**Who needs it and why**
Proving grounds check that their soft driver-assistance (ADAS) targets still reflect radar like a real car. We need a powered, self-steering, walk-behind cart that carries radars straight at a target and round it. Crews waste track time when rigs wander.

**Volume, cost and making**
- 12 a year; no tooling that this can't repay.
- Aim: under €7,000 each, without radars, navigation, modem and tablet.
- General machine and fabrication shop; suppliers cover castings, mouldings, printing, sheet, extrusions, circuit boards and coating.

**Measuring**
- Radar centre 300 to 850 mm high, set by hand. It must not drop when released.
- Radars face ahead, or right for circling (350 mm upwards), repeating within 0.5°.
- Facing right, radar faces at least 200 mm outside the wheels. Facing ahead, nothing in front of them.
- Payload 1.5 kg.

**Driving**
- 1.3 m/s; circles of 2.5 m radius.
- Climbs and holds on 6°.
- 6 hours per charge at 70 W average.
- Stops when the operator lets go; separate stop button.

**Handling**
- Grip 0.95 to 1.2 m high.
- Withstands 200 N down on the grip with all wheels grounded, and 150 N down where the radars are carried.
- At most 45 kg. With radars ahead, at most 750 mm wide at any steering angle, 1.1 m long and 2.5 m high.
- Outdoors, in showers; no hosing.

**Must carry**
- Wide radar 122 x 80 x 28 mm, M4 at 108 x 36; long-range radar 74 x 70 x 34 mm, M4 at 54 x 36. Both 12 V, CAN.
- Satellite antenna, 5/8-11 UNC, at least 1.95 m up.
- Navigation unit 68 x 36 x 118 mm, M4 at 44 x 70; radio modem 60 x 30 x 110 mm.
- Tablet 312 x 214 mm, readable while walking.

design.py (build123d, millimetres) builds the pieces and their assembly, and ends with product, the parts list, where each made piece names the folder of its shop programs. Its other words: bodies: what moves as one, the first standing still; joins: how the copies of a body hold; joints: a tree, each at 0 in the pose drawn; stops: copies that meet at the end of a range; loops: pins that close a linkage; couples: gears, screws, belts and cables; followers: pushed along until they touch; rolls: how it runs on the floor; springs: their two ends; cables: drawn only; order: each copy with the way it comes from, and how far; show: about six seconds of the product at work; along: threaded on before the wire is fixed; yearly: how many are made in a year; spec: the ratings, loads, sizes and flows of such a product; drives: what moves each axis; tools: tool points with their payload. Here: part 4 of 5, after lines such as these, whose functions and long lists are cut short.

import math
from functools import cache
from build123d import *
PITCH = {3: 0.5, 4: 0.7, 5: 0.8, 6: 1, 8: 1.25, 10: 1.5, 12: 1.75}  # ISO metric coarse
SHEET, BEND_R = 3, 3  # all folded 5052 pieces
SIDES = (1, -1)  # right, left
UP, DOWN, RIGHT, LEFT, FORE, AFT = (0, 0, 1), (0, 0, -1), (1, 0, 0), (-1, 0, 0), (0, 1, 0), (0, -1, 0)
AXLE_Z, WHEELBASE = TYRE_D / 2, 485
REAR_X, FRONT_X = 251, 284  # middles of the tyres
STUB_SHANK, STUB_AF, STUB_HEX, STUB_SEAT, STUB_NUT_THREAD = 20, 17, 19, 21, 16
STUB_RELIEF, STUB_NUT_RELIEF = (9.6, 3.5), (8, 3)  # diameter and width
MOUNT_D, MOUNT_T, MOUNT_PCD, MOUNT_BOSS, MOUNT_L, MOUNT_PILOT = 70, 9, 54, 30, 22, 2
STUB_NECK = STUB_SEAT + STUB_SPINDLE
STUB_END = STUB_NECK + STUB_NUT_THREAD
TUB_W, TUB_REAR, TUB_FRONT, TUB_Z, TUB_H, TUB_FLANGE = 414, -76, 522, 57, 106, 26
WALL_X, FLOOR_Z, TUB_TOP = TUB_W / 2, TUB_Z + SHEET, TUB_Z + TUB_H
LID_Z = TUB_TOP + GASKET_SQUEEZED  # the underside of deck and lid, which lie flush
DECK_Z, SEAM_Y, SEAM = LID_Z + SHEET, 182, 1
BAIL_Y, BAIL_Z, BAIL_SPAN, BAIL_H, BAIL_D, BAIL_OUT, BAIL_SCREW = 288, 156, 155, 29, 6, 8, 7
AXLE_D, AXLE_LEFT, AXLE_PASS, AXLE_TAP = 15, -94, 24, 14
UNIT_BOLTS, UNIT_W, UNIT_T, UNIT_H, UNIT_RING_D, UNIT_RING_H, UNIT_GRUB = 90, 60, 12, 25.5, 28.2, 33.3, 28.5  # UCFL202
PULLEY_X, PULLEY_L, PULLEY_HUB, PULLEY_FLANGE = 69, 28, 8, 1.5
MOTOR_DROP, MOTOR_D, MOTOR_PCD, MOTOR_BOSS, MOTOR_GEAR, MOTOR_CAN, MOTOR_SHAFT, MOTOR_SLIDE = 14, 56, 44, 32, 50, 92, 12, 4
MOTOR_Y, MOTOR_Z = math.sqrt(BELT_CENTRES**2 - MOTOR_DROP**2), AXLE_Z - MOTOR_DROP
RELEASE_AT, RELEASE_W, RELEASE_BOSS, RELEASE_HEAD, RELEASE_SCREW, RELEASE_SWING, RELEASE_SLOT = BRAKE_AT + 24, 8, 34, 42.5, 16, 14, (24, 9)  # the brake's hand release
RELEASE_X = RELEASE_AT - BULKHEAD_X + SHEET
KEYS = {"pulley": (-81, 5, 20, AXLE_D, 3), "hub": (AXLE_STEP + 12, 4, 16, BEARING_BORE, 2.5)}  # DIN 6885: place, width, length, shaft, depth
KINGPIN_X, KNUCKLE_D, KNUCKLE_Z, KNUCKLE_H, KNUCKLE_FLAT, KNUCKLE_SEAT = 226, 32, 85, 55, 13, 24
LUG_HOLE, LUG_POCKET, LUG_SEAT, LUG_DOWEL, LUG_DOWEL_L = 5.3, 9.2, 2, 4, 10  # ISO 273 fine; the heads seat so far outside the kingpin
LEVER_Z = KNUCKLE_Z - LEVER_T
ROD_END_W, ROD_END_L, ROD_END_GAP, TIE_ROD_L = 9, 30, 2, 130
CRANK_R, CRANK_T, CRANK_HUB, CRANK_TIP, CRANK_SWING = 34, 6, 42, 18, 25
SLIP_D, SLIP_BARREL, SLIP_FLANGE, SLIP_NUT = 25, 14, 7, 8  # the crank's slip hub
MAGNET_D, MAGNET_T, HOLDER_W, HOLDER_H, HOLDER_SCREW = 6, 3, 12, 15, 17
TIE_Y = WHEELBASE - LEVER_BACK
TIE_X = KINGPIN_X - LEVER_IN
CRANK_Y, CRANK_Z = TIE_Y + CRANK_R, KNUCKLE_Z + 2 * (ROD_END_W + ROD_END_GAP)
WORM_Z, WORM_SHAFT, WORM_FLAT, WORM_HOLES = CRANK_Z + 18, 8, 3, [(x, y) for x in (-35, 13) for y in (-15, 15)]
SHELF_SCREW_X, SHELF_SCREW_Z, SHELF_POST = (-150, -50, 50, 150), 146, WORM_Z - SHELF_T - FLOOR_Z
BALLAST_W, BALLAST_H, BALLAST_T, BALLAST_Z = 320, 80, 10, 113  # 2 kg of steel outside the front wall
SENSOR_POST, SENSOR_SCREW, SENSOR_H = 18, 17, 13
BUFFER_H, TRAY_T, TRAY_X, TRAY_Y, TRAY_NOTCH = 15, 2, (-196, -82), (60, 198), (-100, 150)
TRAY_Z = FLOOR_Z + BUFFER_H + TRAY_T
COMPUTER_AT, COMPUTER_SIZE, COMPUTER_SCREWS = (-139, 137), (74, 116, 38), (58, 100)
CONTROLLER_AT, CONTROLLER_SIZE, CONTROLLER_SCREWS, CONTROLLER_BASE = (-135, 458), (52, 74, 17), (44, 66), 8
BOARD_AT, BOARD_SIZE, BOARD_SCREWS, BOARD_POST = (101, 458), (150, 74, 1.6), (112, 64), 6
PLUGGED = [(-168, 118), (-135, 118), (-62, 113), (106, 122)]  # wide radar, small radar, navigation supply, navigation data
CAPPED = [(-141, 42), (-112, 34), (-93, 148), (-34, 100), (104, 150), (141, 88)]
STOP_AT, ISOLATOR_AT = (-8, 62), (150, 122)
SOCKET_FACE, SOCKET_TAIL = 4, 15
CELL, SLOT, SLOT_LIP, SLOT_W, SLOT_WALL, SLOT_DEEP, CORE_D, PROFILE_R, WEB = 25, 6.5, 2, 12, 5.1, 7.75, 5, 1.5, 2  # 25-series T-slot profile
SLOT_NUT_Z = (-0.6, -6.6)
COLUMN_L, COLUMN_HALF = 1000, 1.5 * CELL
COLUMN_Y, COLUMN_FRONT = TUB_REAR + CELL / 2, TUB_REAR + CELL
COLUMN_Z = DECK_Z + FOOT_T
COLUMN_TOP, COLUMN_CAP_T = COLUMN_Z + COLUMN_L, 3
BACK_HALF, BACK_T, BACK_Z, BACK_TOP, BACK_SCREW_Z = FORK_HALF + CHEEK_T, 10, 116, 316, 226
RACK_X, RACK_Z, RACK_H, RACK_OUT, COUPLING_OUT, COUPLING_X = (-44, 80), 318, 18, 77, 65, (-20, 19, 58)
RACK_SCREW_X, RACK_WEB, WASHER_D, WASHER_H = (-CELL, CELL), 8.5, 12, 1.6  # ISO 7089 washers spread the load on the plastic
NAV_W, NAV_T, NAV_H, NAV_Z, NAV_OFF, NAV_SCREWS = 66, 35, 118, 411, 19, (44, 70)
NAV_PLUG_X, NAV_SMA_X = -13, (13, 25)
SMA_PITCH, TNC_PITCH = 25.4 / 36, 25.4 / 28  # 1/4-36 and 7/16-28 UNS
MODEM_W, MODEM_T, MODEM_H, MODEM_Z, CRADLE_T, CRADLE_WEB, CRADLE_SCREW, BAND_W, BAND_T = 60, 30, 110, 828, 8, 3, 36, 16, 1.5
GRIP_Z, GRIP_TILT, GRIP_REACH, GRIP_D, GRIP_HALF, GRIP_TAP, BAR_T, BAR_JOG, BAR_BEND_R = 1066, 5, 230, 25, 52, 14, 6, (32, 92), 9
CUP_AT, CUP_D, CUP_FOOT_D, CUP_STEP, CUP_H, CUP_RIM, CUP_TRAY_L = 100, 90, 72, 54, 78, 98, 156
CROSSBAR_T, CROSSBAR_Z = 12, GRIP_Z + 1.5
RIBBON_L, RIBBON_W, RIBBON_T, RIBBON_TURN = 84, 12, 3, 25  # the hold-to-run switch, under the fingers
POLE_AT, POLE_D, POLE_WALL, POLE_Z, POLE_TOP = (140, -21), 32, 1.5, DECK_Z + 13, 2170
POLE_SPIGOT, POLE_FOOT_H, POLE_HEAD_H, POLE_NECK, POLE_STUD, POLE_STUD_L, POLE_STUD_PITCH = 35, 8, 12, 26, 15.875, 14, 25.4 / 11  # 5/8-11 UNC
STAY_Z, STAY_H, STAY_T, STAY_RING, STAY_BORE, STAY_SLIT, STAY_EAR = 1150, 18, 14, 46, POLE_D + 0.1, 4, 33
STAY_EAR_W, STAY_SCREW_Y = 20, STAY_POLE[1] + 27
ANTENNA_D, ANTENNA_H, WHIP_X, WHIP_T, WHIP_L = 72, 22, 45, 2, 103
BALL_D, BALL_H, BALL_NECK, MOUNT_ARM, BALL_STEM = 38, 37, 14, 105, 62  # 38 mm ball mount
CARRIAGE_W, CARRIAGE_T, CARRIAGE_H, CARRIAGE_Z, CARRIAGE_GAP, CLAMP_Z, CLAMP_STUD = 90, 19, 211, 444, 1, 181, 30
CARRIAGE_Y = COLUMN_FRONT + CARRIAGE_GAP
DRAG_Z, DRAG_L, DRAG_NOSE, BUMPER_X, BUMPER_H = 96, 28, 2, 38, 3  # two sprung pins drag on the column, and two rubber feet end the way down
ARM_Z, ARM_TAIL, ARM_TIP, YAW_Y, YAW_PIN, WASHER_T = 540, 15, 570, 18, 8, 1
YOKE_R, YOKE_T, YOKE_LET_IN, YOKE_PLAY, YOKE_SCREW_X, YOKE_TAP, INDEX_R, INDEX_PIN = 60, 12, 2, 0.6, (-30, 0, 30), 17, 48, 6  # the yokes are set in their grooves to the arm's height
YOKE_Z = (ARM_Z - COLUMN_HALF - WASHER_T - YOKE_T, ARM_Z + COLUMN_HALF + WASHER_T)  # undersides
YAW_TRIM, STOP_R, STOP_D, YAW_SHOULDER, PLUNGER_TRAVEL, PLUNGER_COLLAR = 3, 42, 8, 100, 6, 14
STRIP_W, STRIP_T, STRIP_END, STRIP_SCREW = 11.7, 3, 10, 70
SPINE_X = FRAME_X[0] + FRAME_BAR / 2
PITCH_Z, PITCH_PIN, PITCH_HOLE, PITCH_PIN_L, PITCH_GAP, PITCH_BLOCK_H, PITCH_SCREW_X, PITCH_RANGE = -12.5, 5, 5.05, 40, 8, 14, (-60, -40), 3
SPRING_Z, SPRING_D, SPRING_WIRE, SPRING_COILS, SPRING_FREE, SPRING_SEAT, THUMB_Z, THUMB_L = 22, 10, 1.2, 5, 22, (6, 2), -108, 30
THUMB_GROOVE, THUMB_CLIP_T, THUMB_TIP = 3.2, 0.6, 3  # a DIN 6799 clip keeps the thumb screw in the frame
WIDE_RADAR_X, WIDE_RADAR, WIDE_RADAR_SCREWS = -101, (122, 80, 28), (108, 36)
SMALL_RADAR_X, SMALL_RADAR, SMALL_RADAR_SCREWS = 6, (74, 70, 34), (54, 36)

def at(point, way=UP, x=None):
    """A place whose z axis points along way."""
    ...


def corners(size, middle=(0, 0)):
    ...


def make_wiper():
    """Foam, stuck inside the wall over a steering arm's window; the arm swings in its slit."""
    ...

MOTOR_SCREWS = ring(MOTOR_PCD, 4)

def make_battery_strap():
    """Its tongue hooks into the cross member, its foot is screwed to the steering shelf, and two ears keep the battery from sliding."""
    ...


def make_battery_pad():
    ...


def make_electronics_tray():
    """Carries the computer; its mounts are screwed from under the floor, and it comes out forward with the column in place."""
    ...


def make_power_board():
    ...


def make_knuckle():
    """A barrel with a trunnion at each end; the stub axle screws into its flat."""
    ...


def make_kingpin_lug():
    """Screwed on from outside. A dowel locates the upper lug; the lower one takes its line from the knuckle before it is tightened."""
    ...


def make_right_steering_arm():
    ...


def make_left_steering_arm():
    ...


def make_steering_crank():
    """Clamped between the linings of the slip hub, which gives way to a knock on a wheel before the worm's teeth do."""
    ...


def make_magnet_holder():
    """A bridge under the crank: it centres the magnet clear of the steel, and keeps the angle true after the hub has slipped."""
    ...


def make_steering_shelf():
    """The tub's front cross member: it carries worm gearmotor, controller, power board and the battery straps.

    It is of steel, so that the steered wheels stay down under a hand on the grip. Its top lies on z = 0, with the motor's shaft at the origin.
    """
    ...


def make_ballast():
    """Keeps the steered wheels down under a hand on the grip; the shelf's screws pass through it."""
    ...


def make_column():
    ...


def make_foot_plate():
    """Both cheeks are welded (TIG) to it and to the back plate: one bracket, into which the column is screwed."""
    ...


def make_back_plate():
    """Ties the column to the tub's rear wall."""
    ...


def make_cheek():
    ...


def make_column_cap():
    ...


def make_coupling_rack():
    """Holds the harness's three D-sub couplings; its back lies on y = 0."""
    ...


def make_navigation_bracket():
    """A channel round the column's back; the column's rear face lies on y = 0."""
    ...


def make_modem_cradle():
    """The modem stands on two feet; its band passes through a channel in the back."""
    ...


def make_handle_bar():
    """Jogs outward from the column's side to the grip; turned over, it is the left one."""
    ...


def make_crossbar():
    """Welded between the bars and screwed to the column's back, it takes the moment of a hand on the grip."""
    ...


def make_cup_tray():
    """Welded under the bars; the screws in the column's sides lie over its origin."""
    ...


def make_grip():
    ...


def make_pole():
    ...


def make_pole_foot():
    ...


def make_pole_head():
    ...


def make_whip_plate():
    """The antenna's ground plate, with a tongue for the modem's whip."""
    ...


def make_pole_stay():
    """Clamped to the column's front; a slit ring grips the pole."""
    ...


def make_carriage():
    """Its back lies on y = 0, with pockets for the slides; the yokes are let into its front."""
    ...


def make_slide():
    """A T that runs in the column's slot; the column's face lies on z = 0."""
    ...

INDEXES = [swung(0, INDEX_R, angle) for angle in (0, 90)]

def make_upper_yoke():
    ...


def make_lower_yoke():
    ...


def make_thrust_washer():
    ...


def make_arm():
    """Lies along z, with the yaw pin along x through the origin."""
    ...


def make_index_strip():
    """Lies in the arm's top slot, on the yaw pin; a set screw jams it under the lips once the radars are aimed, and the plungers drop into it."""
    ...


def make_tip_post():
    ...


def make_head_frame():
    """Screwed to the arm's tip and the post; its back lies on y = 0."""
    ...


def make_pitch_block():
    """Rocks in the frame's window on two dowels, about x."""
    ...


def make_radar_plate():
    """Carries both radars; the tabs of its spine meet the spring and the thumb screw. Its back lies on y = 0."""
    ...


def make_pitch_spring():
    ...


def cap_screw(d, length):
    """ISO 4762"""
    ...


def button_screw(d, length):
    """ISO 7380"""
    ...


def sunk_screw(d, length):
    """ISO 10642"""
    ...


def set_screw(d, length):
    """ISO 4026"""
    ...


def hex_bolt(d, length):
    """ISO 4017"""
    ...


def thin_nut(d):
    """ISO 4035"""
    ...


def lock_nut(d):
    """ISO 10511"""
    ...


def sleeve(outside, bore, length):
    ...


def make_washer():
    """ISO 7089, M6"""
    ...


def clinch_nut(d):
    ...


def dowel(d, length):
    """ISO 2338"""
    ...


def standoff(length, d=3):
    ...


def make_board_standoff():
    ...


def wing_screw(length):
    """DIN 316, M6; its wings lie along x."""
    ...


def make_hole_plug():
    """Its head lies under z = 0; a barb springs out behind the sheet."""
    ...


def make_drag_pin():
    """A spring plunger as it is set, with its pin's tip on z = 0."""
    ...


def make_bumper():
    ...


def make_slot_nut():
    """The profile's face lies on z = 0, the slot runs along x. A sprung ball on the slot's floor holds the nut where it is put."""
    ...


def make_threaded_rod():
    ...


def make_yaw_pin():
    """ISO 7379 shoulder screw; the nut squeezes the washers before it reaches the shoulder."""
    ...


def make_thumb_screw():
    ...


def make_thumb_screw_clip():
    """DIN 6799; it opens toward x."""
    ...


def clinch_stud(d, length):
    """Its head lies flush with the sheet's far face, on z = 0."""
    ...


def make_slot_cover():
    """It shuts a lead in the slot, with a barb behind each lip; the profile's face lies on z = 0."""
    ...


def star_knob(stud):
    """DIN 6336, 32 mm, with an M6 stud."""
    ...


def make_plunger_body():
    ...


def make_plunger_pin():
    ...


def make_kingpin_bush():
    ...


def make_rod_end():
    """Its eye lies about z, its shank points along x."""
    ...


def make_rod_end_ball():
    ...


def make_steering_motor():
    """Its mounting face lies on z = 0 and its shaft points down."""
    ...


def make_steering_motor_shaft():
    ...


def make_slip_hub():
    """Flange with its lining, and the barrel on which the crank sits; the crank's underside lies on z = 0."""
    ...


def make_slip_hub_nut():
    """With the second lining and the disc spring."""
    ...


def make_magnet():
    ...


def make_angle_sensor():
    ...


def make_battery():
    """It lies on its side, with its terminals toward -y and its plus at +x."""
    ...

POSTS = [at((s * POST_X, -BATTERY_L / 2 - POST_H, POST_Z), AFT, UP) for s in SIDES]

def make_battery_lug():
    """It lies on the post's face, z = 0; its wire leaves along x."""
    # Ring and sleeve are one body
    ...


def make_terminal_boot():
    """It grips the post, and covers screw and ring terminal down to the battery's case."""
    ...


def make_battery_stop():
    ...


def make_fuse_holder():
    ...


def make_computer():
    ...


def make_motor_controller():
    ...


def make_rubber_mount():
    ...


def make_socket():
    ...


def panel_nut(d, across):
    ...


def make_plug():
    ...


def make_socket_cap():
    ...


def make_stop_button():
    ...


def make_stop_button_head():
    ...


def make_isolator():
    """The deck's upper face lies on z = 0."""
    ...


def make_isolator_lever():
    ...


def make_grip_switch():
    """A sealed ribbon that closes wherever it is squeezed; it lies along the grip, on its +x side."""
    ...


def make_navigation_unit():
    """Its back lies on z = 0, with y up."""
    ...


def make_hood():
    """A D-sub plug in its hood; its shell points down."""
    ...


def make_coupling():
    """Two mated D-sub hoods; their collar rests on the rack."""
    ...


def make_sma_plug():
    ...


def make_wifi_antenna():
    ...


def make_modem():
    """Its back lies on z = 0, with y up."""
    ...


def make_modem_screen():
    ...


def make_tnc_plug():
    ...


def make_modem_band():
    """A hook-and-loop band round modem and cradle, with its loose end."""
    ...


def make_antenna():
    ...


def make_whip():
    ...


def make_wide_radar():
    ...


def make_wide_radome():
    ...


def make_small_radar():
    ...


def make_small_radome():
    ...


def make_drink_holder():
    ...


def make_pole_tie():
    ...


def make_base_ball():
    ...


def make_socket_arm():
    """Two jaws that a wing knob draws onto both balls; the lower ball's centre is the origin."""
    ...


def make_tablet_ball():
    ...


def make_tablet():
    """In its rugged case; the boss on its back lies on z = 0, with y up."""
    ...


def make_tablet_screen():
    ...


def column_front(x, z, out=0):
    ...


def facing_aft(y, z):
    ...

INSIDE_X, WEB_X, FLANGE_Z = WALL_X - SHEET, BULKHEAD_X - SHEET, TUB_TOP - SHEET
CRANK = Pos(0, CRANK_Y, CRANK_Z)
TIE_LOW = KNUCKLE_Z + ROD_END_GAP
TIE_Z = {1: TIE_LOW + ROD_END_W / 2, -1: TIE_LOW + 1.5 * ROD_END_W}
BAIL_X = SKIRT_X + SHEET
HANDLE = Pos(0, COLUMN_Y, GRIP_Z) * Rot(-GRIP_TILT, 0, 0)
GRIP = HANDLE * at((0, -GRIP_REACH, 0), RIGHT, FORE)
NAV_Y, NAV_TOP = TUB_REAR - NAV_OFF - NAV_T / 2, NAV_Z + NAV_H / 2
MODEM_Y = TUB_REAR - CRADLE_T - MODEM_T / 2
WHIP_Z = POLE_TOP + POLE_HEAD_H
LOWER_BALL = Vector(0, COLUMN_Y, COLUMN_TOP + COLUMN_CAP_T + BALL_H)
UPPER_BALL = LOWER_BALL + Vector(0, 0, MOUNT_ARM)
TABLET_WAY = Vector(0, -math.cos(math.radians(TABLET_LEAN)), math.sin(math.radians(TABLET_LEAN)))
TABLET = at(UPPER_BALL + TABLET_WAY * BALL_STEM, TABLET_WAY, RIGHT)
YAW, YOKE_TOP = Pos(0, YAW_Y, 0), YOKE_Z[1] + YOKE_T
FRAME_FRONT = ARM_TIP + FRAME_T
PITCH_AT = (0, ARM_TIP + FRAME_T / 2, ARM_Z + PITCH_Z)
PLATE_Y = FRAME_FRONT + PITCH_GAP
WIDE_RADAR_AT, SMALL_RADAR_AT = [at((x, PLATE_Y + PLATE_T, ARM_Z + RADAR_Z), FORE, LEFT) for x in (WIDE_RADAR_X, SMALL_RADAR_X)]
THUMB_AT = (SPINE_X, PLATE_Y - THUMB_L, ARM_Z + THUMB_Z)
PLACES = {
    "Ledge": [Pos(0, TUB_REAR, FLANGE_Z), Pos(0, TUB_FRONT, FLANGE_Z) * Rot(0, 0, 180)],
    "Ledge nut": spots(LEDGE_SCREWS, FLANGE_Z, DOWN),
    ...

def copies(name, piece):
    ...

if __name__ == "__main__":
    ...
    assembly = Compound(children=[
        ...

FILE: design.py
        *copies("Wheel bolt", hex_bolt(8, 12)),  # Wheel bolt

        *copies("Kingpin lug", make_kingpin_lug()),  # Kingpin lug
        *copies("Kingpin bush", make_kingpin_bush()),  # Kingpin bush
        *copies("Lug screw", cap_screw(5, 30)),  # Lug screw
        *copies("Lug nut", clinch_nut(5)),  # Lug nut
        *copies("Lug dowel", dowel(LUG_DOWEL, LUG_DOWEL_L)),  # Lug dowel
        *copies("Knuckle", make_knuckle()),  # Knuckle
        Pos(KINGPIN_X, WHEELBASE, LEVER_Z) * make_right_steering_arm(),  # Right steering arm-1
        Pos(-KINGPIN_X, WHEELBASE, LEVER_Z) * make_left_steering_arm(),  # Left steering arm-1
        *copies("Steering arm screw", sunk_screw(4, 12)),  # Steering arm screw
        *copies("Wiper", make_wiper()),  # Wiper
        *copies("Rod end", make_rod_end()),  # Rod end
        *copies("Rod end ball", make_rod_end_ball()),  # Rod end ball
        *copies("Rod lock nut", thin_nut(6)),  # Rod lock nut
        *copies("Tie rod", make_threaded_rod()),  # Tie rod
        Pos(TIE_X, TIE_Y, TIE_LOW + ROD_END_W) * cap_screw(6, 25),  # Right tie pin-1
        Pos(-TIE_X, TIE_Y, TIE_LOW + 2 * ROD_END_W) * cap_screw(6, 35),  # Left tie pin-1
        Pos(-TIE_X, TIE_Y, KNUCKLE_Z) * sleeve(10, 6.2, ROD_END_GAP + ROD_END_W),  # Tie pin spacer-1
        *copies("Rod end spacer", sleeve(10, 6.2, ROD_END_GAP)),  # Rod end spacer
        *copies("Tie pin nut", lock_nut(6)),  # Tie pin nut
        *copies("Hole plug", make_hole_plug()),  # Hole plug
        CRANK * make_steering_crank(),  # Steering crank-1
        CRANK * make_slip_hub(),  # Slip hub-1
        CRANK * make_slip_hub_nut(),  # Slip hub nut-1
        CRANK * at((-WORM_SHAFT / 2 - 8, 0, CRANK_T + SLIP_FLANGE - 3), LEFT) * set_screw(4, 8),  # Crank screw-1
        at((0, TIE_Y, TIE_LOW), DOWN) * cap_screw(6, 30),  # Crank pin-1
        Pos(0, CRANK_Y, WORM_Z) * make_steering_shelf(),  # Steering shelf-1
        *copies("Shelf post", standoff(SHELF_POST, 5)),  # Shelf post
        at((0, TUB_FRONT, BALLAST_Z), FORE, LEFT) * make_ballast(),  # Ballast-1
        *copies("Shelf screw", button_screw(5, 20)),  # Shelf screw
        Pos(0, CRANK_Y, WORM_Z) * make_steering_motor(),  # Steering motor-1
        Pos(0, CRANK_Y, WORM_Z) * make_steering_motor_shaft(),  # Steering motor shaft-1
        *copies("Steering motor screw", button_screw(4, 10)),  # Steering motor screw
        CRANK * make_magnet_holder(),  # Magnet holder-1
        *copies("Holder screw", button_screw(3, 20)),  # Holder screw
        CRANK * Pos(0, 0, -HOLDER_H) * make_magnet(),  # Sensor magnet-1
        Pos(0, CRANK_Y, FLOOR_Z + SENSOR_POST) * make_angle_sensor(),  # Angle sensor-1
        *copies("Sensor standoff", standoff(SENSOR_POST)),  # Sensor standoff
        *copies("Sensor screw", button_screw(3, 8)),  # Sensor screw

        *copies("Battery pad", make_battery_pad()),  # Battery pad
        *copies("Battery", make_battery()),  # Battery
        *copies("Battery lug", make_battery_lug()),  # Battery lug
        *copies("Terminal screw", button_screw(5, 8)),  # Terminal screw
        *copies("Terminal boot", make_terminal_boot()),  # Terminal boot
        *copies("Battery stop", make_battery_stop()),  # Battery stop
        *copies("Battery strap", make_battery_strap()),  # Battery strap
        *copies("Strap screw", button_screw(5, 16)),  # Strap screw
        *copies("Fuse stud", clinch_stud(4, 12)),  # Fuse stud
        *copies("Main fuse", make_fuse_holder()),  # Main fuse
        *copies("Fuse nut", lock_nut(4)),  # Fuse nut
        *copies("Rubber mount", make_rubber_mount()),  # Rubber mount
        *copies("Mount screw", button_screw(4, 8)),  # Mount screw
        Pos(0, 0, TRAY_Z) * make_electronics_tray(),  # Electronics tray-1
        *copies("Tray screw", button_screw(4, 6)),  # Tray screw
        Pos(*COMPUTER_AT, TRAY_Z) * make_computer(),  # Computer-1
        *copies("Electronics screw", button_screw(3, 6)),  # Electronics screw
        Pos(*CONTROLLER_AT, WORM_Z) * make_motor_controller(),  # Motor controller-1
        *copies("Controller screw", button_screw(3, 12)),  # Controller screw
        *copies("Board standoff", make_board_standoff()),  # Board standoff
        Pos(*BOARD_AT, WORM_Z + BOARD_POST) * make_power_board(),  # Power board-1
        *copies("Board screw", button_screw(3, 6)),  # Board screw
        *copies("Socket", make_socket()),  # Socket
        *copies("Radar socket", make_socket()),  # Radar socket
        Pos(*PLUGGED[2], DECK_Z) * make_socket(),  # Supply socket-1
        Pos(*PLUGGED[3], DECK_Z) * make_socket(),  # Data socket-1
        Pos(*CAPPED[-1], DECK_Z) * make_socket(),  # Charging socket-1
        *copies("Panel nut", panel_nut(16, 19)),  # Panel nut
        *copies("Plug", make_plug()),  # Plug
        Pos(*PLUGGED[2], DECK_Z + SOCKET_FACE) * make_plug(),  # Supply plug-1
        Pos(*PLUGGED[3], DECK_Z + SOCKET_FACE) * make_plug(),  # Data plug-1
        *copies("Socket cap", make_socket_cap()),  # Socket cap
        Pos(*STOP_AT, DECK_Z) * make_stop_button(),  # Stop button-1
        Pos(*STOP_AT, DECK_Z) * make_stop_button_head(),  # Stop button head-1
        Pos(*ISOLATOR_AT, DECK_Z) * make_isolator(),  # Isolator-1
        Pos(*ISOLATOR_AT, DECK_Z) * make_isolator_lever(),  # Isolator lever-1
        Pos(*ISOLATOR_AT, DECK_Z) * panel_nut(12, 14),  # Isolator nut-1

        Pos(0, COLUMN_Y, COLUMN_Z) * make_column(),  # Column-1
        Pos(0, 0, DECK_Z) * make_foot_plate(),  # Foot plate-1
        *copies("Column screw", sunk_screw(6, 20)),  # Column screw
        *copies("Foot screw", wing_screw(16)),  # Foot screw
        *copies("Bumper", make_bumper()),  # Bumper
        *copies("Slot nut", make_slot_nut()),  # Slot nut
        facing_aft(TUB_REAR, BACK_Z) * make_back_plate(),  # Back plate-1
        *copies("Wall screw", wing_screw(20)),  # Wall screw
        *copies("Back plate screw", button_screw(6, 16)),  # Back plate screw
        *copies("Cheek", make_cheek()),  # Cheek
        *copies("Cheek screw", button_screw(6, 12)),  # Cheek screw
        Pos(0, TUB_REAR, RACK_Z) * make_coupling_rack(),  # Coupling rack-1
        *copies("Rack washer", make_washer()),  # Rack washer
        *copies("Rack screw", cap_screw(6, 16)),  # Rack screw
        *copies("Coupling", make_coupling()),  # Coupling
        Pos(0, TUB_REAR, NAV_Z) * make_navigation_bracket(),  # Navigation bracket-1
        *copies("Bracket screw", button_screw(6, 10)),  # Bracket screw
        facing_aft(TUB_REAR - NAV_OFF, NAV_Z) * make_navigation_unit(),  # Navigation unit-1
        *copies("Navigation screw", button_screw(4, 8)),  # Navigation screw
        *copies("Hood", make_hood()),  # Hood
        Pos(NAV_SMA_X[0], NAV_Y, NAV_TOP) * make_sma_plug(),  # SMA plug-1
        Pos(NAV_SMA_X[1], NAV_Y, NAV_TOP) * make_wifi_antenna(),  # Wi-Fi antenna-1
        Pos(0, TUB_REAR, MODEM_Z) * make_modem_cradle(),  # Modem cradle-1
        *copies("Cradle washer", make_washer()),  # Cradle washer
        *copies("Cradle screw", button_screw(6, 10)),  # Cradle screw
        facing_aft(TUB_REAR - CRADLE_T, MODEM_Z) * make_modem(),  # Modem-1
        facing_aft(TUB_REAR - CRADLE_T, MODEM_Z) * make_modem_screen(),  # Modem screen-1
        Pos(0, TUB_REAR, MODEM_Z) * make_modem_band(),  # Modem band-1
        Pos(0, MODEM_Y, MODEM_Z + MODEM_H / 2) * Rot(0, 0, -90) * make_tnc_plug(),  # TNC plug-1
        *copies("Handle bar", make_handle_bar()),  # Handle bar
        facing_aft(TUB_REAR, CROSSBAR_Z) * make_crossbar(),  # Crossbar-1
        HANDLE * Pos(0, 0, -GRIP_D / 2) * make_cup_tray(),  # Cup tray-1
        GRIP * make_grip(),  # Grip-1
        GRIP * Rot(0, 0, -RIBBON_TURN) * make_grip_switch(),  # Grip switch-1
        *copies("Grip screw", button_screw(6, 16)),  # Grip screw
        *copies("Bar screw", button_screw(6, 12)),  # Bar screw
        *copies("Crossbar screw", button_screw(6, 18)),  # Crossbar screw
        HANDLE * Pos(0, -CUP_AT, -GRIP_D / 2) * make_drink_holder(),  # Drink holder-1
        Pos(0, COLUMN_Y, COLUMN_TOP) * make_column_cap(),  # Column cap-1
        *copies("Cap screw", button_screw(6, 16)),  # Cap screw
        Pos(0, COLUMN_Y, COLUMN_TOP + COLUMN_CAP_T) * make_base_ball(),  # Base ball-1
        Pos(LOWER_BALL) * make_socket_arm(),  # Socket arm-1
        at(UPPER_BALL, TABLET_WAY, RIGHT) * make_tablet_ball(),  # Tablet ball-1
        TABLET * make_tablet(),  # Tablet-1
        TABLET * make_tablet_screen(),  # Tablet screen-1

        at((*POLE_AT, LID_Z), DOWN) * hex_bolt(10, 30),  # Pole bolt-1
        Pos(*POLE_AT, DECK_Z) * thin_nut(10),  # Pole nut-1
        Pos(*POLE_AT, POLE_Z) * make_pole_foot(),  # Pole foot-1
        Pos(*POLE_AT, POLE_Z) * make_pole(),  # Pole-1
        *copies("Pole tie", make_pole_tie()),  # Pole tie
        Pos(*POLE_AT, POLE_TOP) * make_pole_head(),  # Pole head-1
        Pos(*POLE_AT, WHIP_Z) * make_whip_plate(),  # Whip plate-1
        Pos(*POLE_AT, WHIP_Z + WHIP_T) * make_antenna(),  # Satellite antenna-1
        Pos(POLE_AT[0] + WHIP_X, POLE_AT[1], WHIP_Z) * make_whip(),  # Whip-1
        Pos(POLE_AT[0] + WHIP_X, POLE_AT[1], WHIP_Z + WHIP_T) * thin_nut(6),  # Whip nut-1
        Pos(0, COLUMN_FRONT, STAY_Z) * make_pole_stay(),  # Pole stay-1
        *copies("Stay nut", make_slot_nut()),  # Stay nut
        *copies("Stay knob", star_knob(20)),  # Stay knob
        at((POLE_AT[0] + STAY_EAR_W / 2, COLUMN_FRONT + STAY_SCREW_Y, STAY_Z + STAY_H / 2), RIGHT) * cap_screw(5, 20),  # Stay screw-1

        Pos(0, CARRIAGE_Y, CARRIAGE_Z) * make_carriage(),  # Carriage-1
        *copies("Slide", make_slide()),  # Slide
        *copies("Slide screw", button_screw(4, 20)),  # Slide screw
        *copies("Drag pin", make_drag_pin()),  # Drag pin
        column_front(0, CARRIAGE_Z + CLAMP_Z, CLAMP_STUD - SLOT_DEEP) * star_knob(CLAMP_STUD),  # Clamp knob-1
        YAW * Pos(0, 0, YOKE_Z[0]) * make_lower_yoke(),  # Lower yoke-1
        YAW * Pos(0, 0, YOKE_Z[1]) * make_upper_yoke(),  # Upper yoke-1
        *copies("Yoke screw", cap_screw(6, 25)),  # Yoke screw
        *copies("Yaw stop", dowel(STOP_D, 2 * YOKE_T)),  # Yaw stop
        *copies("Plunger body", make_plunger_body()),  # Plunger body
        *copies("Plunger pin", make_plunger_pin()),  # Plunger pin
        *copies("Thrust washer", make_thrust_washer()),  # Thrust washer
        YAW * Pos(0, 0, YOKE_TOP) * make_yaw_pin(),  # Yaw pin-1
        YAW * Pos(0, 0, YOKE_Z[0] - WASHER_H) * make_washer(),  # Yaw washer-1
        YAW * at((0, 0, YOKE_Z[0] - WASHER_H), DOWN) * lock_nut(6),  # Yaw nut-1
        at((0, YAW_Y, ARM_Z), FORE, UP) * make_arm(),  # Arm-1
        YAW * Pos(0, 0, ARM_Z + COLUMN_HALF - SLOT_LIP - STRIP_T) * make_index_strip(),  # Index strip-1
        YAW * Pos(0, STRIP_SCREW, ARM_Z + COLUMN_HALF - SLOT_DEEP + 6) * set_screw(4, 6),  # Index screw-1
        *copies("Slot cover", make_slot_cover()),  # Slot cover
        Pos(0, ARM_TIP - CELL / 2, ARM_Z - COLUMN_HALF) * make_tip_post(),  # Tip post-1
        Pos(0, ARM_TIP, ARM_Z) * make_head_frame(),  # Head frame-1
        *copies("Frame screw", cap_screw(6, 20)),  # Frame screw
        *copies("Post nut", make_slot_nut()),  # Post nut
        *copies("Post screw", cap_screw(6, 12)),  # Post screw
        Pos(PITCH_AT) * make_pitch_block(),  # Pitch block-1
        *copies("Pitch pin", dowel(PITCH_PIN, PITCH_PIN_L)),  # Pitch pin
        Pos(0, PLATE_Y, ARM_Z) * make_radar_plate(),  # Radar plate-1
        *copies("Pitch block screw", sunk_screw(4, 16)),  # Pitch block screw
        at((SPINE_X, FRAME_FRONT - SPRING_SEAT[0], ARM_Z + SPRING_Z), FORE) * make_pitch_spring(),  # Pitch spring-1
        at(THUMB_AT, AFT) * make_thumb_screw(),  # Thumb screw-1
        at(THUMB_AT, AFT, UP) * Pos(0, 0, THUMB_TIP - THUMB_L - THUMB_CLIP_T) * make_thumb_screw_clip(),  # Thumb screw clip-1
        WIDE_RADAR_AT * make_wide_radar(),  # Wide radar-1
        WIDE_RADAR_AT * make_wide_radome(),  # Wide radome-1
        SMALL_RADAR_AT * make_small_radar(),  # Small radar-1
        SMALL_RADAR_AT * make_small_radome(),  # Small radome-1
        *copies("Radar screw", button_screw(4, 12)),  # Radar screw
    ])


# ================================================================ product
def every(*pieces):
    """The names of all copies of these pieces."""
    return [f"{piece}-{k + 1}" for piece in pieces for k in range(len(PLACES.get(piece, [piece])))]


def some(piece, *numbers):
    return [f"{piece}-{k}" for k in numbers]


def pair(piece, k):
    """The two copies that belong to the k-th wheel, side or lug."""
    return some(piece, 2 * k - 1, 2 * k)


def thread(male, d, start, end, pitch=None):
    start, end = [(0, 0, p) if isinstance(p, (int, float)) else p for p in (start, end)]
    return {"male": male, "d": d, "pitch": pitch or PITCH[d], "from": start, "to": end}


def tapped(d, points, z0, z1):
    return [thread(False, d, (x, y, z0), (x, y, z1)) for x, y in points]


def bought(name, material, finish, grams, *threads):
    return {"bought": name, "material": material, "finish": finish, "grams": grams, **({"threads": list(threads)} if threads else {})}


SHEET_ALLOY, BAR_ALLOY, PROFILE_ALLOY, SHAFT_STEEL = "aluminium 5052-H32", "aluminium 6061-T6", "aluminium 6063-T6", "steel C45"
WHITE, BLACK, BLACK_METAL, ANODISED, BARE = "#e4e6e4 paint", "black plastic", "black paint", "black anodised", "aluminium"
MADE = {
    (SHEET_ALLOY, WHITE): ["Tub", "Ledge", "Rear deck", "Lid", "Navigation bracket", "Handle bar", "Crossbar", "Cup tray"],
    (SHEET_ALLOY, BARE): ["Cross member", "Right bulkhead", "Motor bulkhead", "Battery strap", "Electronics tray"],
    ("mild steel S235", "zinc steel"): ["Steering shelf", "Ballast"],
    (SHEET_ALLOY, BLACK_METAL): ["Column cap", "Whip plate"],
    (BAR_ALLOY, WHITE): ["Foot plate", "Back plate", "Cheek", "Kingpin lug", "Grip", "Pole stay", "Carriage", "Upper yoke", "Lower yoke", "Head frame", "Radar plate"],
    (BAR_ALLOY, BARE): ["Backing plate", "Free hub", "Drive hub", "Hub cap", "Stub mount", "Pitch block", "Pole head"],
    (BAR_ALLOY, ANODISED): ["Pole", "Pole foot"],
    (PROFILE_ALLOY, ANODISED): ["Column", "Tip post"],
    (PROFILE_ALLOY, "#a4a7ab anodised"): ["Arm"],
    (SHAFT_STEEL, "blackened steel"): ["Drive axle", "Stub axle", "Knuckle", "Steering crank"],
    ("stainless steel 304", "stainless steel"): ["Right steering arm", "Left steering arm", "Index strip", "Bearing spacer", "Pitch spring"],
    ("acetal (POM)", BLACK): ["Slide"],
    ("bronze CuSn8", "brass"): ["Thrust washer"],
    ("PA12", BLACK): ["Coupling rack", "Modem cradle", "Magnet holder"],
    ("foam", "black rubber"): ["Lid gasket", "Battery pad", "Wiper"],
    ("FR4", "green plastic"): ["Power board"],
}
# Stub axles, and all screws that have no lock nut or patch, go in with medium threadlocker; it is not listed as a join
STANDARD = {
    "STUD M4x12": ["Fuse stud"], "ISO10511 M4": ["Fuse nut"],
    "CLINCH M4": ["Ledge nut", "Tub nut", "Skirt nut", "Cross member nut"], "CLINCH M5": ["Floor nut", "Lug nut"], "CLINCH M6": ["Foot nut"],
    "ISO7380 M3x6": ["Electronics screw", "Board screw"], "ISO7380 M3x8": ["Sensor screw"], "ISO7380 M3x12": ["Controller screw"], "ISO7380 M3x20": ["Holder screw"], "ISO7380 M4x6": ["Tray screw"],
    "ISO7380 M4x8": ["Mount screw", "Navigation screw"], "ISO7380 M4x10": ["Steering motor screw", "Skirt screw"], "ISO7380 M4x12": ["Deck screw", "Lid screw", "Radar screw"],
    "ISO7380 M4x20": ["Slide screw"], "ISO7380 M5x8": ["Terminal screw"], "ISO7380 M5x10": ["Floor screw"], "ISO7380 M5x16": ["Strap screw"], "ISO7380 M5x20": ["Shelf screw"],
    "ISO7380 M6x10": ["Bracket screw", "Cradle screw"], "ISO7380 M6x18": ["Crossbar screw"],
    "ISO7380 M6x12": ["Stub mount screw", "Cheek screw", "Bar screw"], "ISO7380 M6x16": ["Back plate screw", "Grip screw", "Cap screw"],
    "ISO4762 M5x12": ["Motor screw"], "ISO4762 M5x20": ["Stay screw"], "ISO4762 M5x30": ["Lug screw"], "ISO4762 M6x12": ["Post screw"],
    "ISO4762 M6x16": ["Rack screw"], "ISO4762 M6x20": ["Frame screw"], "ISO4762 M6x25": ["Right tie pin", "Yoke screw"],
    "ISO4762 M6x30": ["Crank pin"], "ISO4762 M6x35": ["Left tie pin"],
    "ISO10642 M3x8": ["Backing screw"], "ISO10642 M4x10": ["Handle block screw"], "ISO10642 M4x12": ["Steering arm screw"], "ISO10642 M4x16": ["Pitch block screw"],
    "ISO10642 M6x20": ["Column screw"], "ISO4017 M8x12": ["Wheel bolt"], "ISO4017 M10x30": ["Bearing bolt", "Pole bolt"],
    "ISO4026 M4x6": ["Motor pulley screw", "Index screw"], "ISO4026 M4x8": ["Crank screw"], "ISO4026 M5x10": ["Axle pulley screw"], "ISO4026 M6x6": ["Bearing grub screw"],
    "ISO4035 M6": ["Rod lock nut", "Whip nut"], "ISO4035 M10": ["Pole nut"], "ISO10511 M6": ["Tie pin nut", "Yaw nut"], "ISO10511 M10": ["Bearing nut", "Axle nut"],
    "ISO7089 M6": ["Yaw washer", "Rack washer", "Cradle washer"], "ISO2338 5x40": ["Pitch pin"], "ISO2338 8x24": ["Yaw stop"], "DIN6799 3.2": ["Thumb screw clip"], f"ROD M6x{TIE_ROD_L}": ["Tie rod"],
    "ISO2338 4x10": ["Lug dowel"], "FOOT 10x3": ["Bumper"], "BEARING 6001": ["Wheel bearing outer", "Wheel bearing inner"],
}
WHEEL = "pneumatic wheel 2.50-4 with inner tube on a split steel rim, 220 x 65, 75 kg"
UNIT = "two-bolt flange bearing UCFL202, sealed, bore 15, 12.8 kN"
DRIVE_MOTOR = "DC gear motor 24 V with a 56 mm planetary gearbox 14:1, 230 rpm, 1.6 N m; spring-applied brake 0.5 N m 9 W with hand release and release microswitch 2 A; encoder 500 lines; IP54"
STEERING_MOTOR = "self-locking worm gear motor 24 V 10 rpm, 3.5 N m, 58 x 40, shaft 8 mm"
ROD_END = "rod end DIN ISO 12240-4, female M6, bore 6"
PLUNGER = "index plunger M12x1.5, pin 6, travel 6, with rest position, short body"
FOLDING_HANDLE = "folding handle 155 with friction hinges, 6 mm bail, M4, 500 N"
STOP_BUTTON = "latching stop button 16 mm, red mushroom head, 1 NC, 24 V 3 A, IP65"
ISOLATOR = "sealed toggle switch M12 with panel O-ring, on-off, DPST, 15 A 30 V DC, IP68"
BALL_MOUNT = "double-socket ball mount with clamp knob, 38 mm rubber balls, M6 studs"
TABLET_PC = "rugged 13 inch tablet computer with Wi-Fi, in its case"
MODEM = "UHF radio modem 403-473 MHz with display, 6-30 V 3 W"
WIDE, SMALL = "77 GHz automotive radar, wide, 12 V 7 W, CAN", "77 GHz automotive radar, long range, 12 V 4 W, CAN"
SLOT_NUT = bought("T-slot nut M6 for the 25-series profile, slot 6.5, with a sprung ball", "steel", "zinc steel", 5, thread(False, 6, *SLOT_NUT_Z))
SOCKET_THREADS = thread(True, 16, 0, -SOCKET_TAIL, 1.5), thread(False, 12, SOCKET_FACE, -5, 1)
UNITS_BOUGHT = {
    "Rim": bought(WHEEL, "steel", "#d8dbdc paint", 420),
    "Tyre": bought(WHEEL, "rubber", "black rubber", 520),
    "Inner tube": bought(WHEEL, "rubber", "black rubber", 130),
    "Circlip": bought("bore circlip DIN 472 28 x 1.2, groove 29.4 x 1.3", "spring steel", "blackened steel", 1.8) | {"flexible": True},
    "Bearing housing": bought(UNIT, "cast iron", "green paint", 400),
    "Bearing insert": bought(UNIT, "bearing steel 100Cr6", "bright steel", 90, thread(False, 6, (0, UNIT_RING_D / 2, UNIT_GRUB), (0, AXLE_D / 2, UNIT_GRUB))),
    "Drive motor": bought(DRIVE_MOTOR, "steel", "zinc steel", 1550, *tapped(5, MOTOR_SCREWS, 0, -10)),
    "Drive motor shaft": bought(DRIVE_MOTOR, "steel", "bright steel", 35),
    "Brake": bought(DRIVE_MOTOR, "steel", "dark grey paint", 260),
    "Brake release": bought(DRIVE_MOTOR, "steel", "zinc steel", 45, thread(False, 5, (0, RELEASE_BOSS, -RELEASE_AT), (0, RELEASE_BOSS - 10, -RELEASE_AT))),
    "Motor encoder": bought(DRIVE_MOTOR, "PA6-GF30", BLACK, 30),
    "Release handle": bought("knurled thumb screw M5 x 16, low, head 12, with locking patch", "stainless steel 304", "stainless steel", 5, thread(True, 5, 0, -RELEASE_SCREW)),
    "Release sleeve": bought("spacer sleeve 8 x 5.3 x 8.5", "stainless steel 304", "stainless steel", 1.9),
    "Hub washer": bought("support washer DIN 988 SS 12 x 18 x 1.2, hardened", "spring steel", "blackened steel", 1.3),
    "Motor pulley": bought("timing pulley HTD 5M, 20 teeth, 15 mm belt, bored 12", "aluminium", BARE, 41, thread(False, 4, (11.5, 0, PULLEY_HUB / 2), (MOTOR_SHAFT / 2, 0, PULLEY_HUB / 2))),

    "Axle pulley": bought("timing pulley HTD 5M, 40 teeth, 15 mm belt, bore 15, keyway", "aluminium", BARE, 176, thread(False, 5, (20, 0, PULLEY_HUB / 2), (9.8, 0, PULLEY_HUB / 2))),
    "Belt": bought("timing belt HTD 5M, 15 wide, endless, 350 long, 70 teeth", "rubber", "black rubber", 20),
    **{f"{name.title()} key": bought(f"parallel key DIN 6885 A {w} x {w} x {length}", SHAFT_STEEL, "bright steel", round(w * w * length / 135, 1)) for name, (_, w, length, _, _) in KEYS.items()},
    "Kingpin bush": bought("flanged plain bush 10 x 12 x 10, flange 18, plastic", "PA6", "dark grey plastic", 0.7),
    "Rod end": bought(ROD_END, "steel", "zinc steel", 19.6, thread(False, 6, (ROD_END_L, 0, 0), (ROD_END_L - 12, 0, 0))),
    "Rod end ball": bought(ROD_END, "bearing steel 100Cr6", "bright steel", 5.4),
    "Tie pin spacer": bought("spacer sleeve 10 x 6.2 x 11", "steel", "zinc steel", 4.2),
    "Rod end spacer": bought("spacer ring 10 x 6.2 x 2", "steel", "zinc steel", 0.8),
    "Steering motor": bought(STEERING_MOTOR, "zinc", "zinc steel", 375, *tapped(4, WORM_HOLES, 0, 6)),
    "Steering motor shaft": bought(STEERING_MOTOR, "steel", "bright steel", 15),
    "Slip hub": bought("friction slip hub 25 mm, 1 to 8 N m, D bore 8", "steel", "zinc steel", 36, thread(True, SLIP_BARREL, -1, -SLIP_NUT, 1),
                       thread(False, 4, *[(-d / 2, 0, CRANK_T + SLIP_FLANGE - 3) for d in (SLIP_D, WORM_SHAFT)])),
    "Slip hub nut": bought("self-locking nut M14x1 of that slip hub, with disc spring and lining, set to 7 N m", "steel", "zinc steel", 14, thread(False, SLIP_BARREL, 0, -SLIP_NUT, 1)),
    "Sensor magnet": bought("neodymium disc magnet 6 x 3, diametrically magnetised", "steel", "nickel", 0.6),
    "Hole plug": bought("hole plug 16 mm, flat head 20, panel 0.8 to 3.2", "PA6", BLACK, 0.7) | {"flexible": True},
    "Shelf post": bought(f"hexagon standoff M5 x {SHELF_POST}, tapped both ends", "steel", "zinc steel", 22, thread(False, 5, 0, SHELF_POST)),
    "Angle sensor": bought("touchless magnetic angle sensor 22 mm, absolute, 5 V, IP67", "PA6-GF30", BLACK, 14),
    "Sensor standoff": bought(f"hexagon standoff M3 x {SENSOR_POST}, tapped both ends", "brass", "brass", 2.9, thread(False, 3, 0, SENSOR_POST)),
    "Board standoff": bought(f"hexagon standoff M3 x {BOARD_POST}, male and female", "brass", "brass", 1.3, thread(False, 3, BOARD_POST, 1), thread(True, 3, 0, -6)),
    "Battery": bought("lithium iron phosphate battery 12.8 V 20 Ah with protection board and thermistor, 181 x 77 x 167", "ABS", BLACK, 2700,
                      *[thread(False, 5, post.position, (post * Pos(0, 0, -10)).position) for post in POSTS]),
    "Battery lug": bought("insulated crimp cable lug with an M5 ring, for 4 mm2, 40 A", "copper", "tin", 2),
    "Terminal boot": bought("insulating boot for a 12 mm battery post", "rubber", "black rubber", 2.5),
    "Battery stop": bought("self-adhesive rubber block 50 x 30 x 20", "rubber", "black rubber", 35),
    "Main fuse": bought("in-line blade fuse holder with 15 A fuse, 32 V", "PA6", BLACK, 18),
    "Lid spacer": bought("spacer ring 7 x 4.3 x 1.5", "aluminium", BARE, 0.1),
    "Skirt sleeve": bought("spacer sleeve 6 x 4.2 x 4.5", "stainless steel 304", "stainless steel", 0.5),
    "Hub screw": bought("countersunk screw ISO 10642 M5x16 with locking patch, DIN 267-28", "stainless steel 304", "stainless steel", 2.7, thread(True, 5, -3.1, -16)),
    "Computer": bought("fanless computer with two CAN ports, 9-36 V 12 W", "aluminium", "dark grey paint", 420, *tapped(3, corners(COMPUTER_SCREWS), 0, 6)),
    "Motor controller": bought("two-channel DC motor controller with encoder inputs and a logic supply of its own, 6-34 V, 15 A a channel", "aluminium", "blue paint", 65),
    "Rubber mount": bought("rubber buffer mount 15 x 15 M4, two tapped holes", "rubber", "black rubber", 7, thread(False, 4, 0, 6), thread(False, 4, BUFFER_H, BUFFER_H - 6)),
    "Grommet": bought("push-in rubber grommet, 20 mm hole, bore 14, 3 mm panel", "rubber", "black rubber", 2) | {"flexible": True},
    "Socket": bought("circular connector M12 A, 8 pins, panel, front mount, 30 V, 2 A", "brass", "nickel", 21, *SOCKET_THREADS),
    "Radar socket": bought("circular connector M12 A, 5 pins, panel, front mount, 60 V, 4 A", "brass", "nickel", 21, *SOCKET_THREADS),
    "Supply socket": bought("circular connector M12 B, 5 pins, panel, front mount, 60 V, 4 A", "brass", "nickel", 21, *SOCKET_THREADS),
    "Data socket": bought("circular connector M12 D, 4 pins, panel, front mount, 250 V, 4 A", "brass", "nickel", 21, *SOCKET_THREADS),
    "Charging socket": bought("circular power connector M12 T, 4 pins, panel, front mount, 63 V, 12 A", "brass", "nickel", 21, *SOCKET_THREADS),
    "Panel nut": bought("thin panel nut M16x1.5, hexagon 19, 3 thick", "brass", "nickel", 3, thread(False, 16, 0, 3, 1.5)),
    **{name: bought(f"M12 cable plug, straight, {coding}, IP67, 4 A", "PA6", BLACK, 23, thread(True, 12, 0, -8, 1))
       for name, coding in (("Plug", "A-coded, 5 pins"), ("Supply plug", "B-coded, 5 pins"), ("Data plug", "D-coded, 4 pins"))},
    "Grip switch": bought("self-adhesive ribbon switch 84 x 12, 1 NO, 30 V 1 A, IP67", "PVC", "#d8dbdc plastic", 5),
    "Foot screw": bought("wing screw DIN 316 M6x16", "stainless steel 304", "stainless steel", 11, thread(True, 6, 0, -16)),
    "Wall screw": bought("wing screw DIN 316 M6x20", "stainless steel 304", "stainless steel", 12, thread(True, 6, 0, -20)),
    "Drag pin": bought("spring plunger M12 x 28 with acetal pin and locking patch, 50 to 110 N, set to 75 N", "stainless steel 304", "stainless steel", 15, thread(True, 12, DRAG_NOSE, DRAG_NOSE + DRAG_L)),
    "Pole tie": bought("cable tie 4.8 x 160, weatherproof, trimmed", "PA6", BLACK, 1) | {"flexible": True},
    "Socket cap": bought("screw cap for an M12 socket, IP67", "PA6", BLACK, 5, thread(True, 12, 0, -7, 1)),
    "Stop button": bought(STOP_BUTTON, "PA6", BLACK, 18, thread(True, 16, 0, -14, 1.5)),
    "Stop button head": bought(STOP_BUTTON, "PA6", "#c0281e plastic", 4),
    "Isolator": bought(ISOLATOR, "brass", "nickel", 28, thread(True, 12, -SHEET, 9, 0.75)),
    "Isolator lever": bought(ISOLATOR, "brass", "nickel", 5),
    "Isolator nut": bought("thin panel nut M12x0.75, hexagon 14, 3 thick", "brass", "nickel", 1.5, thread(False, 12, 0, 3, 0.75)),
    "Handle block": bought(FOLDING_HANDLE, "zinc", "chrome", 12, thread(False, 4, (0, 0, -BAIL_SCREW), (9, 0, -BAIL_SCREW))),
    "Handle bail": bought(FOLDING_HANDLE, "steel", "chrome", 45),
    **dict.fromkeys(["Slot nut", "Stay nut", "Post nut"], SLOT_NUT),
    "Stay knob": bought("star knob 32, M6x20 stud, DIN 6336", "PA6-GF30", BLACK, 16, thread(True, 6, 0, -20)),
    "Clamp knob": bought("star knob 32 with a brass-tipped M6x30 stud", "PA6-GF30", BLACK, 18, thread(True, 6, 0, -CLAMP_STUD)),
    "Coupling": bought("D-sub 9 cable coupling, two mated hoods", "ABS", BLACK, 30),
    "Hood": bought("D-sub 9 cable plug in its hood", "ABS", BLACK, 18),
    "Navigation unit": bought("satellite and inertial navigation unit with Wi-Fi, 10-31 V 7 W", "aluminium", "#c4c7ca paint", 400, *tapped(4, corners(NAV_SCREWS), 0, 7),
                              *[thread(False, 6.35, (x, NAV_H / 2, NAV_T / 2), (x, NAV_H / 2 - 6, NAV_T / 2), SMA_PITCH) for x in NAV_SMA_X]),
    "SMA plug": bought("SMA cable plug, 50 ohm", "brass", "brass", 4, thread(True, 6.35, 0, -5, SMA_PITCH)),
    "Wi-Fi antenna": bought("2.4 GHz paddle antenna, SMA", "ABS", "white plastic", 15, thread(True, 6.35, 0, -5, SMA_PITCH)),
    "Modem": bought(MODEM, "aluminium", "#55595c paint", 250, thread(False, 11, (0, MODEM_H / 2, MODEM_T / 2), (0, MODEM_H / 2 - 6, MODEM_T / 2), TNC_PITCH)),
    "Modem screen": bought(MODEM, "glass", "#2f5a48 plastic", 3),
    "Modem band": bought("hook-and-loop strap 16 x 250", "fabric", BLACK, 4),
    "TNC plug": bought("TNC cable plug, right-angled, 50 ohm", "brass", "nickel", 22, thread(True, 11, 0, -5, TNC_PITCH)),
    "Drink holder": bought("stepped drink holder 90 mm with drain", "stainless steel 304", "stainless steel", 170),
    "Base ball": bought(BALL_MOUNT, "aluminium", "black rubber", 80, thread(True, 6, 0, -15)),
    "Socket arm": bought(BALL_MOUNT, "aluminium", BLACK_METAL, 330),
    "Tablet ball": bought(BALL_MOUNT, "aluminium", "black rubber", 110, thread(True, 6, BALL_STEM, BALL_STEM + 9)),
    "Tablet": bought(TABLET_PC, "PC-ABS", BLACK, 1150, thread(False, 6, 0, 11)),
    "Tablet screen": bought(TABLET_PC, "glass", "#66727e plastic", 150),
    "Satellite antenna": bought("dual-band satellite antenna, 5/8-11 UNC, 50 ohm", "ASA", "#b9b6ab plastic", 180, thread(False, POLE_STUD, 0, 14, POLE_STUD_PITCH)),
    "Whip": bought("UHF whip antenna, M6 stud, 50 ohm", "brass", BLACK, 40, thread(True, 6, 0, 6)),
    "Yaw pin": bought("shoulder screw 8 x 100, M6, ISO 7379, 12.9", "steel", "blackened steel", 46, thread(True, 6, -YAW_SHOULDER, -YAW_SHOULDER - 13)),
    "Plunger body": bought(PLUNGER, "steel", "blackened steel", 16, thread(True, 12, 0, -YOKE_T, 1.5)),
    "Plunger pin": bought(PLUNGER, "steel", BLACK, 24),
    "Thumb screw": bought("captive knurled thumb screw M5 x 30, low, head 20 x 4, with locking patch", "stainless steel 304", "stainless steel", 14, thread(True, 5, 0, THUMB_TIP - THUMB_L)),
    "Slot cover": bought("snap-in cover strip for slot 6.5, cut to 290", "PVC", "#a4a7ab plastic", 3),
    "Wide radar": bought(WIDE, "aluminium", BARE, 170, *tapped(4, corners(WIDE_RADAR_SCREWS), 0, 7.5)),
    "Wide radome": bought(WIDE, "PBT-GF30", BLACK, 130),
    "Small radar": bought(SMALL, "aluminium", BARE, 120, *tapped(4, corners(SMALL_RADAR_SCREWS), 0, 7.5)),
    "Small radome": bought(SMALL, "PBT-GF30", BLACK, 120),
}
STAINLESS = ("ISO7380", "ISO4762", "ISO10642")
PIECES = {name: {"folder": name.lower().replace(" ", "_"), "material": material, "finish": finish} for (material, finish), names in MADE.items() for name in names}
PIECES |= {name: {"bought": standard} | ({"finish": "stainless steel"} if standard.startswith(STAINLESS) else {}) for standard, names in STANDARD.items() for name in names} | UNITS_BOUGHT
PIECES["Thumb screw clip"]["flexible"] = True
PIECES["Stub axle"]["threads"] = [thread(True, 12, -STUB_RELIEF[1], -STUB_SHANK), thread(True, 10, STUB_NECK + STUB_NUT_RELIEF[1], STUB_END)]
PIECES["Knuckle"]["threads"] = [thread(False, 12, (KNUCKLE_FLAT, 0, 0), (-KNUCKLE_D / 2, 0, 0))]
PIECES["Stub mount"]["threads"] = [thread(False, 12, MOUNT_PILOT, MOUNT_PILOT - MOUNT_L)]


def wheel_body(k):
    return [f"{piece}-{k}" for piece in ("Rim", "Tyre", "Inner tube")] + some("Wheel bolt", *range(4 * k - 3, 4 * k + 1))


def free_wheel_body(k):
    return wheel_body(k) + [f"Free hub-{k}", f"Circlip-{k}"] + pair("Wheel bearing outer", k)


def knuckle_body(k, side):
    turning = [f"{piece}-{k}" for piece in ("Knuckle", "Stub axle", "Bearing spacer", "Axle nut", "Tie pin nut")]
    return turning + pair("Wheel bearing inner", k) + pair("Steering arm screw", k) + [f"{side} steering arm-1", f"{side} tie pin-1", f"Rod end ball-{2 * k}"]


BODIES = {
    "chassis": ["Tub-1"],
    "drive wheel": wheel_body(4) + every("Drive axle", "Pulley key", "Hub key", "Bearing insert", "Bearing grub screw", "Axle pulley", "Axle pulley screw",
                                         "Hub washer", "Drive hub", "Hub cap", "Hub screw"),
    "brake release": every("Brake release", "Release sleeve", "Release handle"),
    "drive motor": every("Drive motor shaft", "Motor pulley", "Motor pulley screw"),
    "left rear wheel": free_wheel_body(3),
    "crank": every("Steering crank", "Steering motor shaft", "Slip hub", "Slip hub nut", "Crank screw", "Crank pin", "Magnet holder", "Holder screw", "Sensor magnet")
    + some("Rod end ball", 1, 3) + ["Rod end spacer-2"],
    "right tie rod": ["Tie rod-1"] + pair("Rod end", 1) + pair("Rod lock nut", 1),
    "left tie rod": ["Tie rod-2"] + pair("Rod end", 2) + pair("Rod lock nut", 2),
    "right knuckle": knuckle_body(1, "Right") + ["Rod end spacer-1"],
    "left knuckle": knuckle_body(2, "Left") + ["Tie pin spacer-1"],
    "right front wheel": free_wheel_body(1),
    "left front wheel": free_wheel_body(2),
    "carriage": every("Carriage", "Slide", "Slide screw", "Drag pin", "Lower yoke", "Upper yoke", "Yoke screw", "Yaw stop", "Plunger body", "Thrust washer", "Yaw pin",
                      "Yaw washer", "Yaw nut"),
    "clamp knob": ["Clamp knob-1"],
    "front plunger": ["Plunger pin-1"],
    "side plunger": ["Plunger pin-2"],
    "arm": every("Arm", "Index strip", "Index screw", "Slot cover", "Tip post", "Head frame", "Frame screw", "Post nut", "Post screw", "Pitch spring"),
    "thumb screw": every("Thumb screw", "Thumb screw clip"),
    "radar head": every("Pitch block", "Pitch pin", "Radar plate", "Pitch block screw", "Wide radar", "Wide radome", "Small radar", "Small radome", "Radar screw"),
    "socket arm": ["Socket arm-1"],
    "tablet": every("Tablet ball", "Tablet", "Tablet screen"),
    "right bail": ["Handle bail-1"],
    "left bail": ["Handle bail-2"],
    "stop button": ["Stop button head-1"],
    "isolator": ["Isolator lever-1"],
}


def joint(name, kind, on, moves, point, axis, span=None, **more):
    return {"name": name, "type": kind, "on": on, "moves": moves, "at": point, "axis": axis, **({"range": span} if span else {}), **more}


LOWEST, HIGHEST = COLUMN_Z + BUMPER_H - CARRIAGE_Z, STAY_Z - CARRIAGE_Z - CARRIAGE_H
PLUNGERS_OUT = {"front plunger": PLUNGER_TRAVEL, "side plunger": PLUNGER_TRAVEL}
THUMB_TURN = round((PITCH_Z - THUMB_Z) * math.tan(math.radians(PITCH_RANGE)) / PITCH[5] * 360, -1)
JOINTS = [
    joint("drive", "hinge", "chassis", "drive wheel", (REAR_X, 0, AXLE_Z), LEFT),
    joint("drive motor", "hinge", "chassis", "drive motor", (-WEB_X, MOTOR_Y, MOTOR_Z), LEFT),
    joint("brake release", "hinge", "chassis", "brake release", (RELEASE_X, MOTOR_Y, MOTOR_Z), RIGHT, [0, RELEASE_SWING], holds_by=["Brake release-1", "Brake-1"]),
    joint("left rear wheel", "hinge", "chassis", "left rear wheel", (-REAR_X, 0, AXLE_Z), LEFT),
    joint("steering", "hinge", "chassis", "crank", (0, CRANK_Y, WORM_Z), UP, [-CRANK_SWING, CRANK_SWING]),
    joint("right tie rod", "hinge", "crank", "right tie rod", (0, TIE_Y, TIE_Z[1]), UP),
    joint("left tie rod", "hinge", "crank", "left tie rod", (0, TIE_Y, TIE_Z[-1]), UP),
    joint("right kingpin", "hinge", "chassis", "right knuckle", (KINGPIN_X, WHEELBASE, AXLE_Z), UP),
    joint("left kingpin", "hinge", "chassis", "left knuckle", (-KINGPIN_X, WHEELBASE, AXLE_Z), UP),
    joint("right front wheel", "hinge", "right knuckle", "right front wheel", (FRONT_X, WHEELBASE, AXLE_Z), LEFT),
    joint("left front wheel", "hinge", "left knuckle", "left front wheel", (-FRONT_X, WHEELBASE, AXLE_Z), LEFT),
    joint("arm height", "slide", "chassis", "carriage", (0, COLUMN_FRONT, ARM_Z), UP, [LOWEST, HIGHEST], after={"clamp": 360}, holds_by=["Clamp knob-1", "Column-1"]),
    joint("clamp", "screw", "carriage", "clamp knob", (0, CARRIAGE_Y, CARRIAGE_Z + CLAMP_Z), FORE, [0, 360], pitch=PITCH[6]),
    *[joint(name, "slide", "carriage", name, (x, YAW_Y + y, YOKE_TOP), UP, [0, PLUNGER_TRAVEL]) for name, (x, y) in zip(PLUNGERS_OUT, INDEXES)],
    # The arm swings with the radars 300 high or more; lower down, the head hangs in front of tub and tyre
    joint("arm yaw", "hinge", "carriage", "arm", (0, YAW_Y, ARM_Z), DOWN, [-YAW_TRIM, 90 + YAW_TRIM], after=PLUNGERS_OUT, holds_by=["Plunger pin-1", "Index strip-1"]),
    joint("pitch screw", "screw", "arm", "thumb screw", THUMB_AT, FORE, [-THUMB_TURN, THUMB_TURN], pitch=PITCH[5]),
    joint("radar pitch", "hinge", "arm", "radar head", PITCH_AT, RIGHT, [-PITCH_RANGE, PITCH_RANGE]),
    # Both balls go further where pole and handle are not in the way; these are the ranges that are free all through
    joint("tablet swivel", "ball", "chassis", "socket arm", LOWER_BALL, UP, {"tilt": [-30, 30], "lean": [-30, 7], "turn": [-90, 10]}, holds_by=["Socket arm-1", "Base ball-1"]),
    joint("screen", "ball", "socket arm", "tablet", UPPER_BALL, TABLET_WAY, {"tilt": [-30, 30], "lean": [-30, 30], "turn": [-90, 90]}, after={"tablet swivel.lean": -20},
          holds_by=["Socket arm-1", "Tablet ball-1"]),
    *[joint(f"{side} bail", "hinge", "chassis", f"{side} bail", (s * (BAIL_X + BAIL_OUT), BAIL_Y, BAIL_Z), (0, s, 0), [0, 90], holds_by=[f"Handle bail-{k}", f"Handle block-{2 * k}"])
      for k, s, side in zip((1, 2), SIDES, ("right", "left"))],
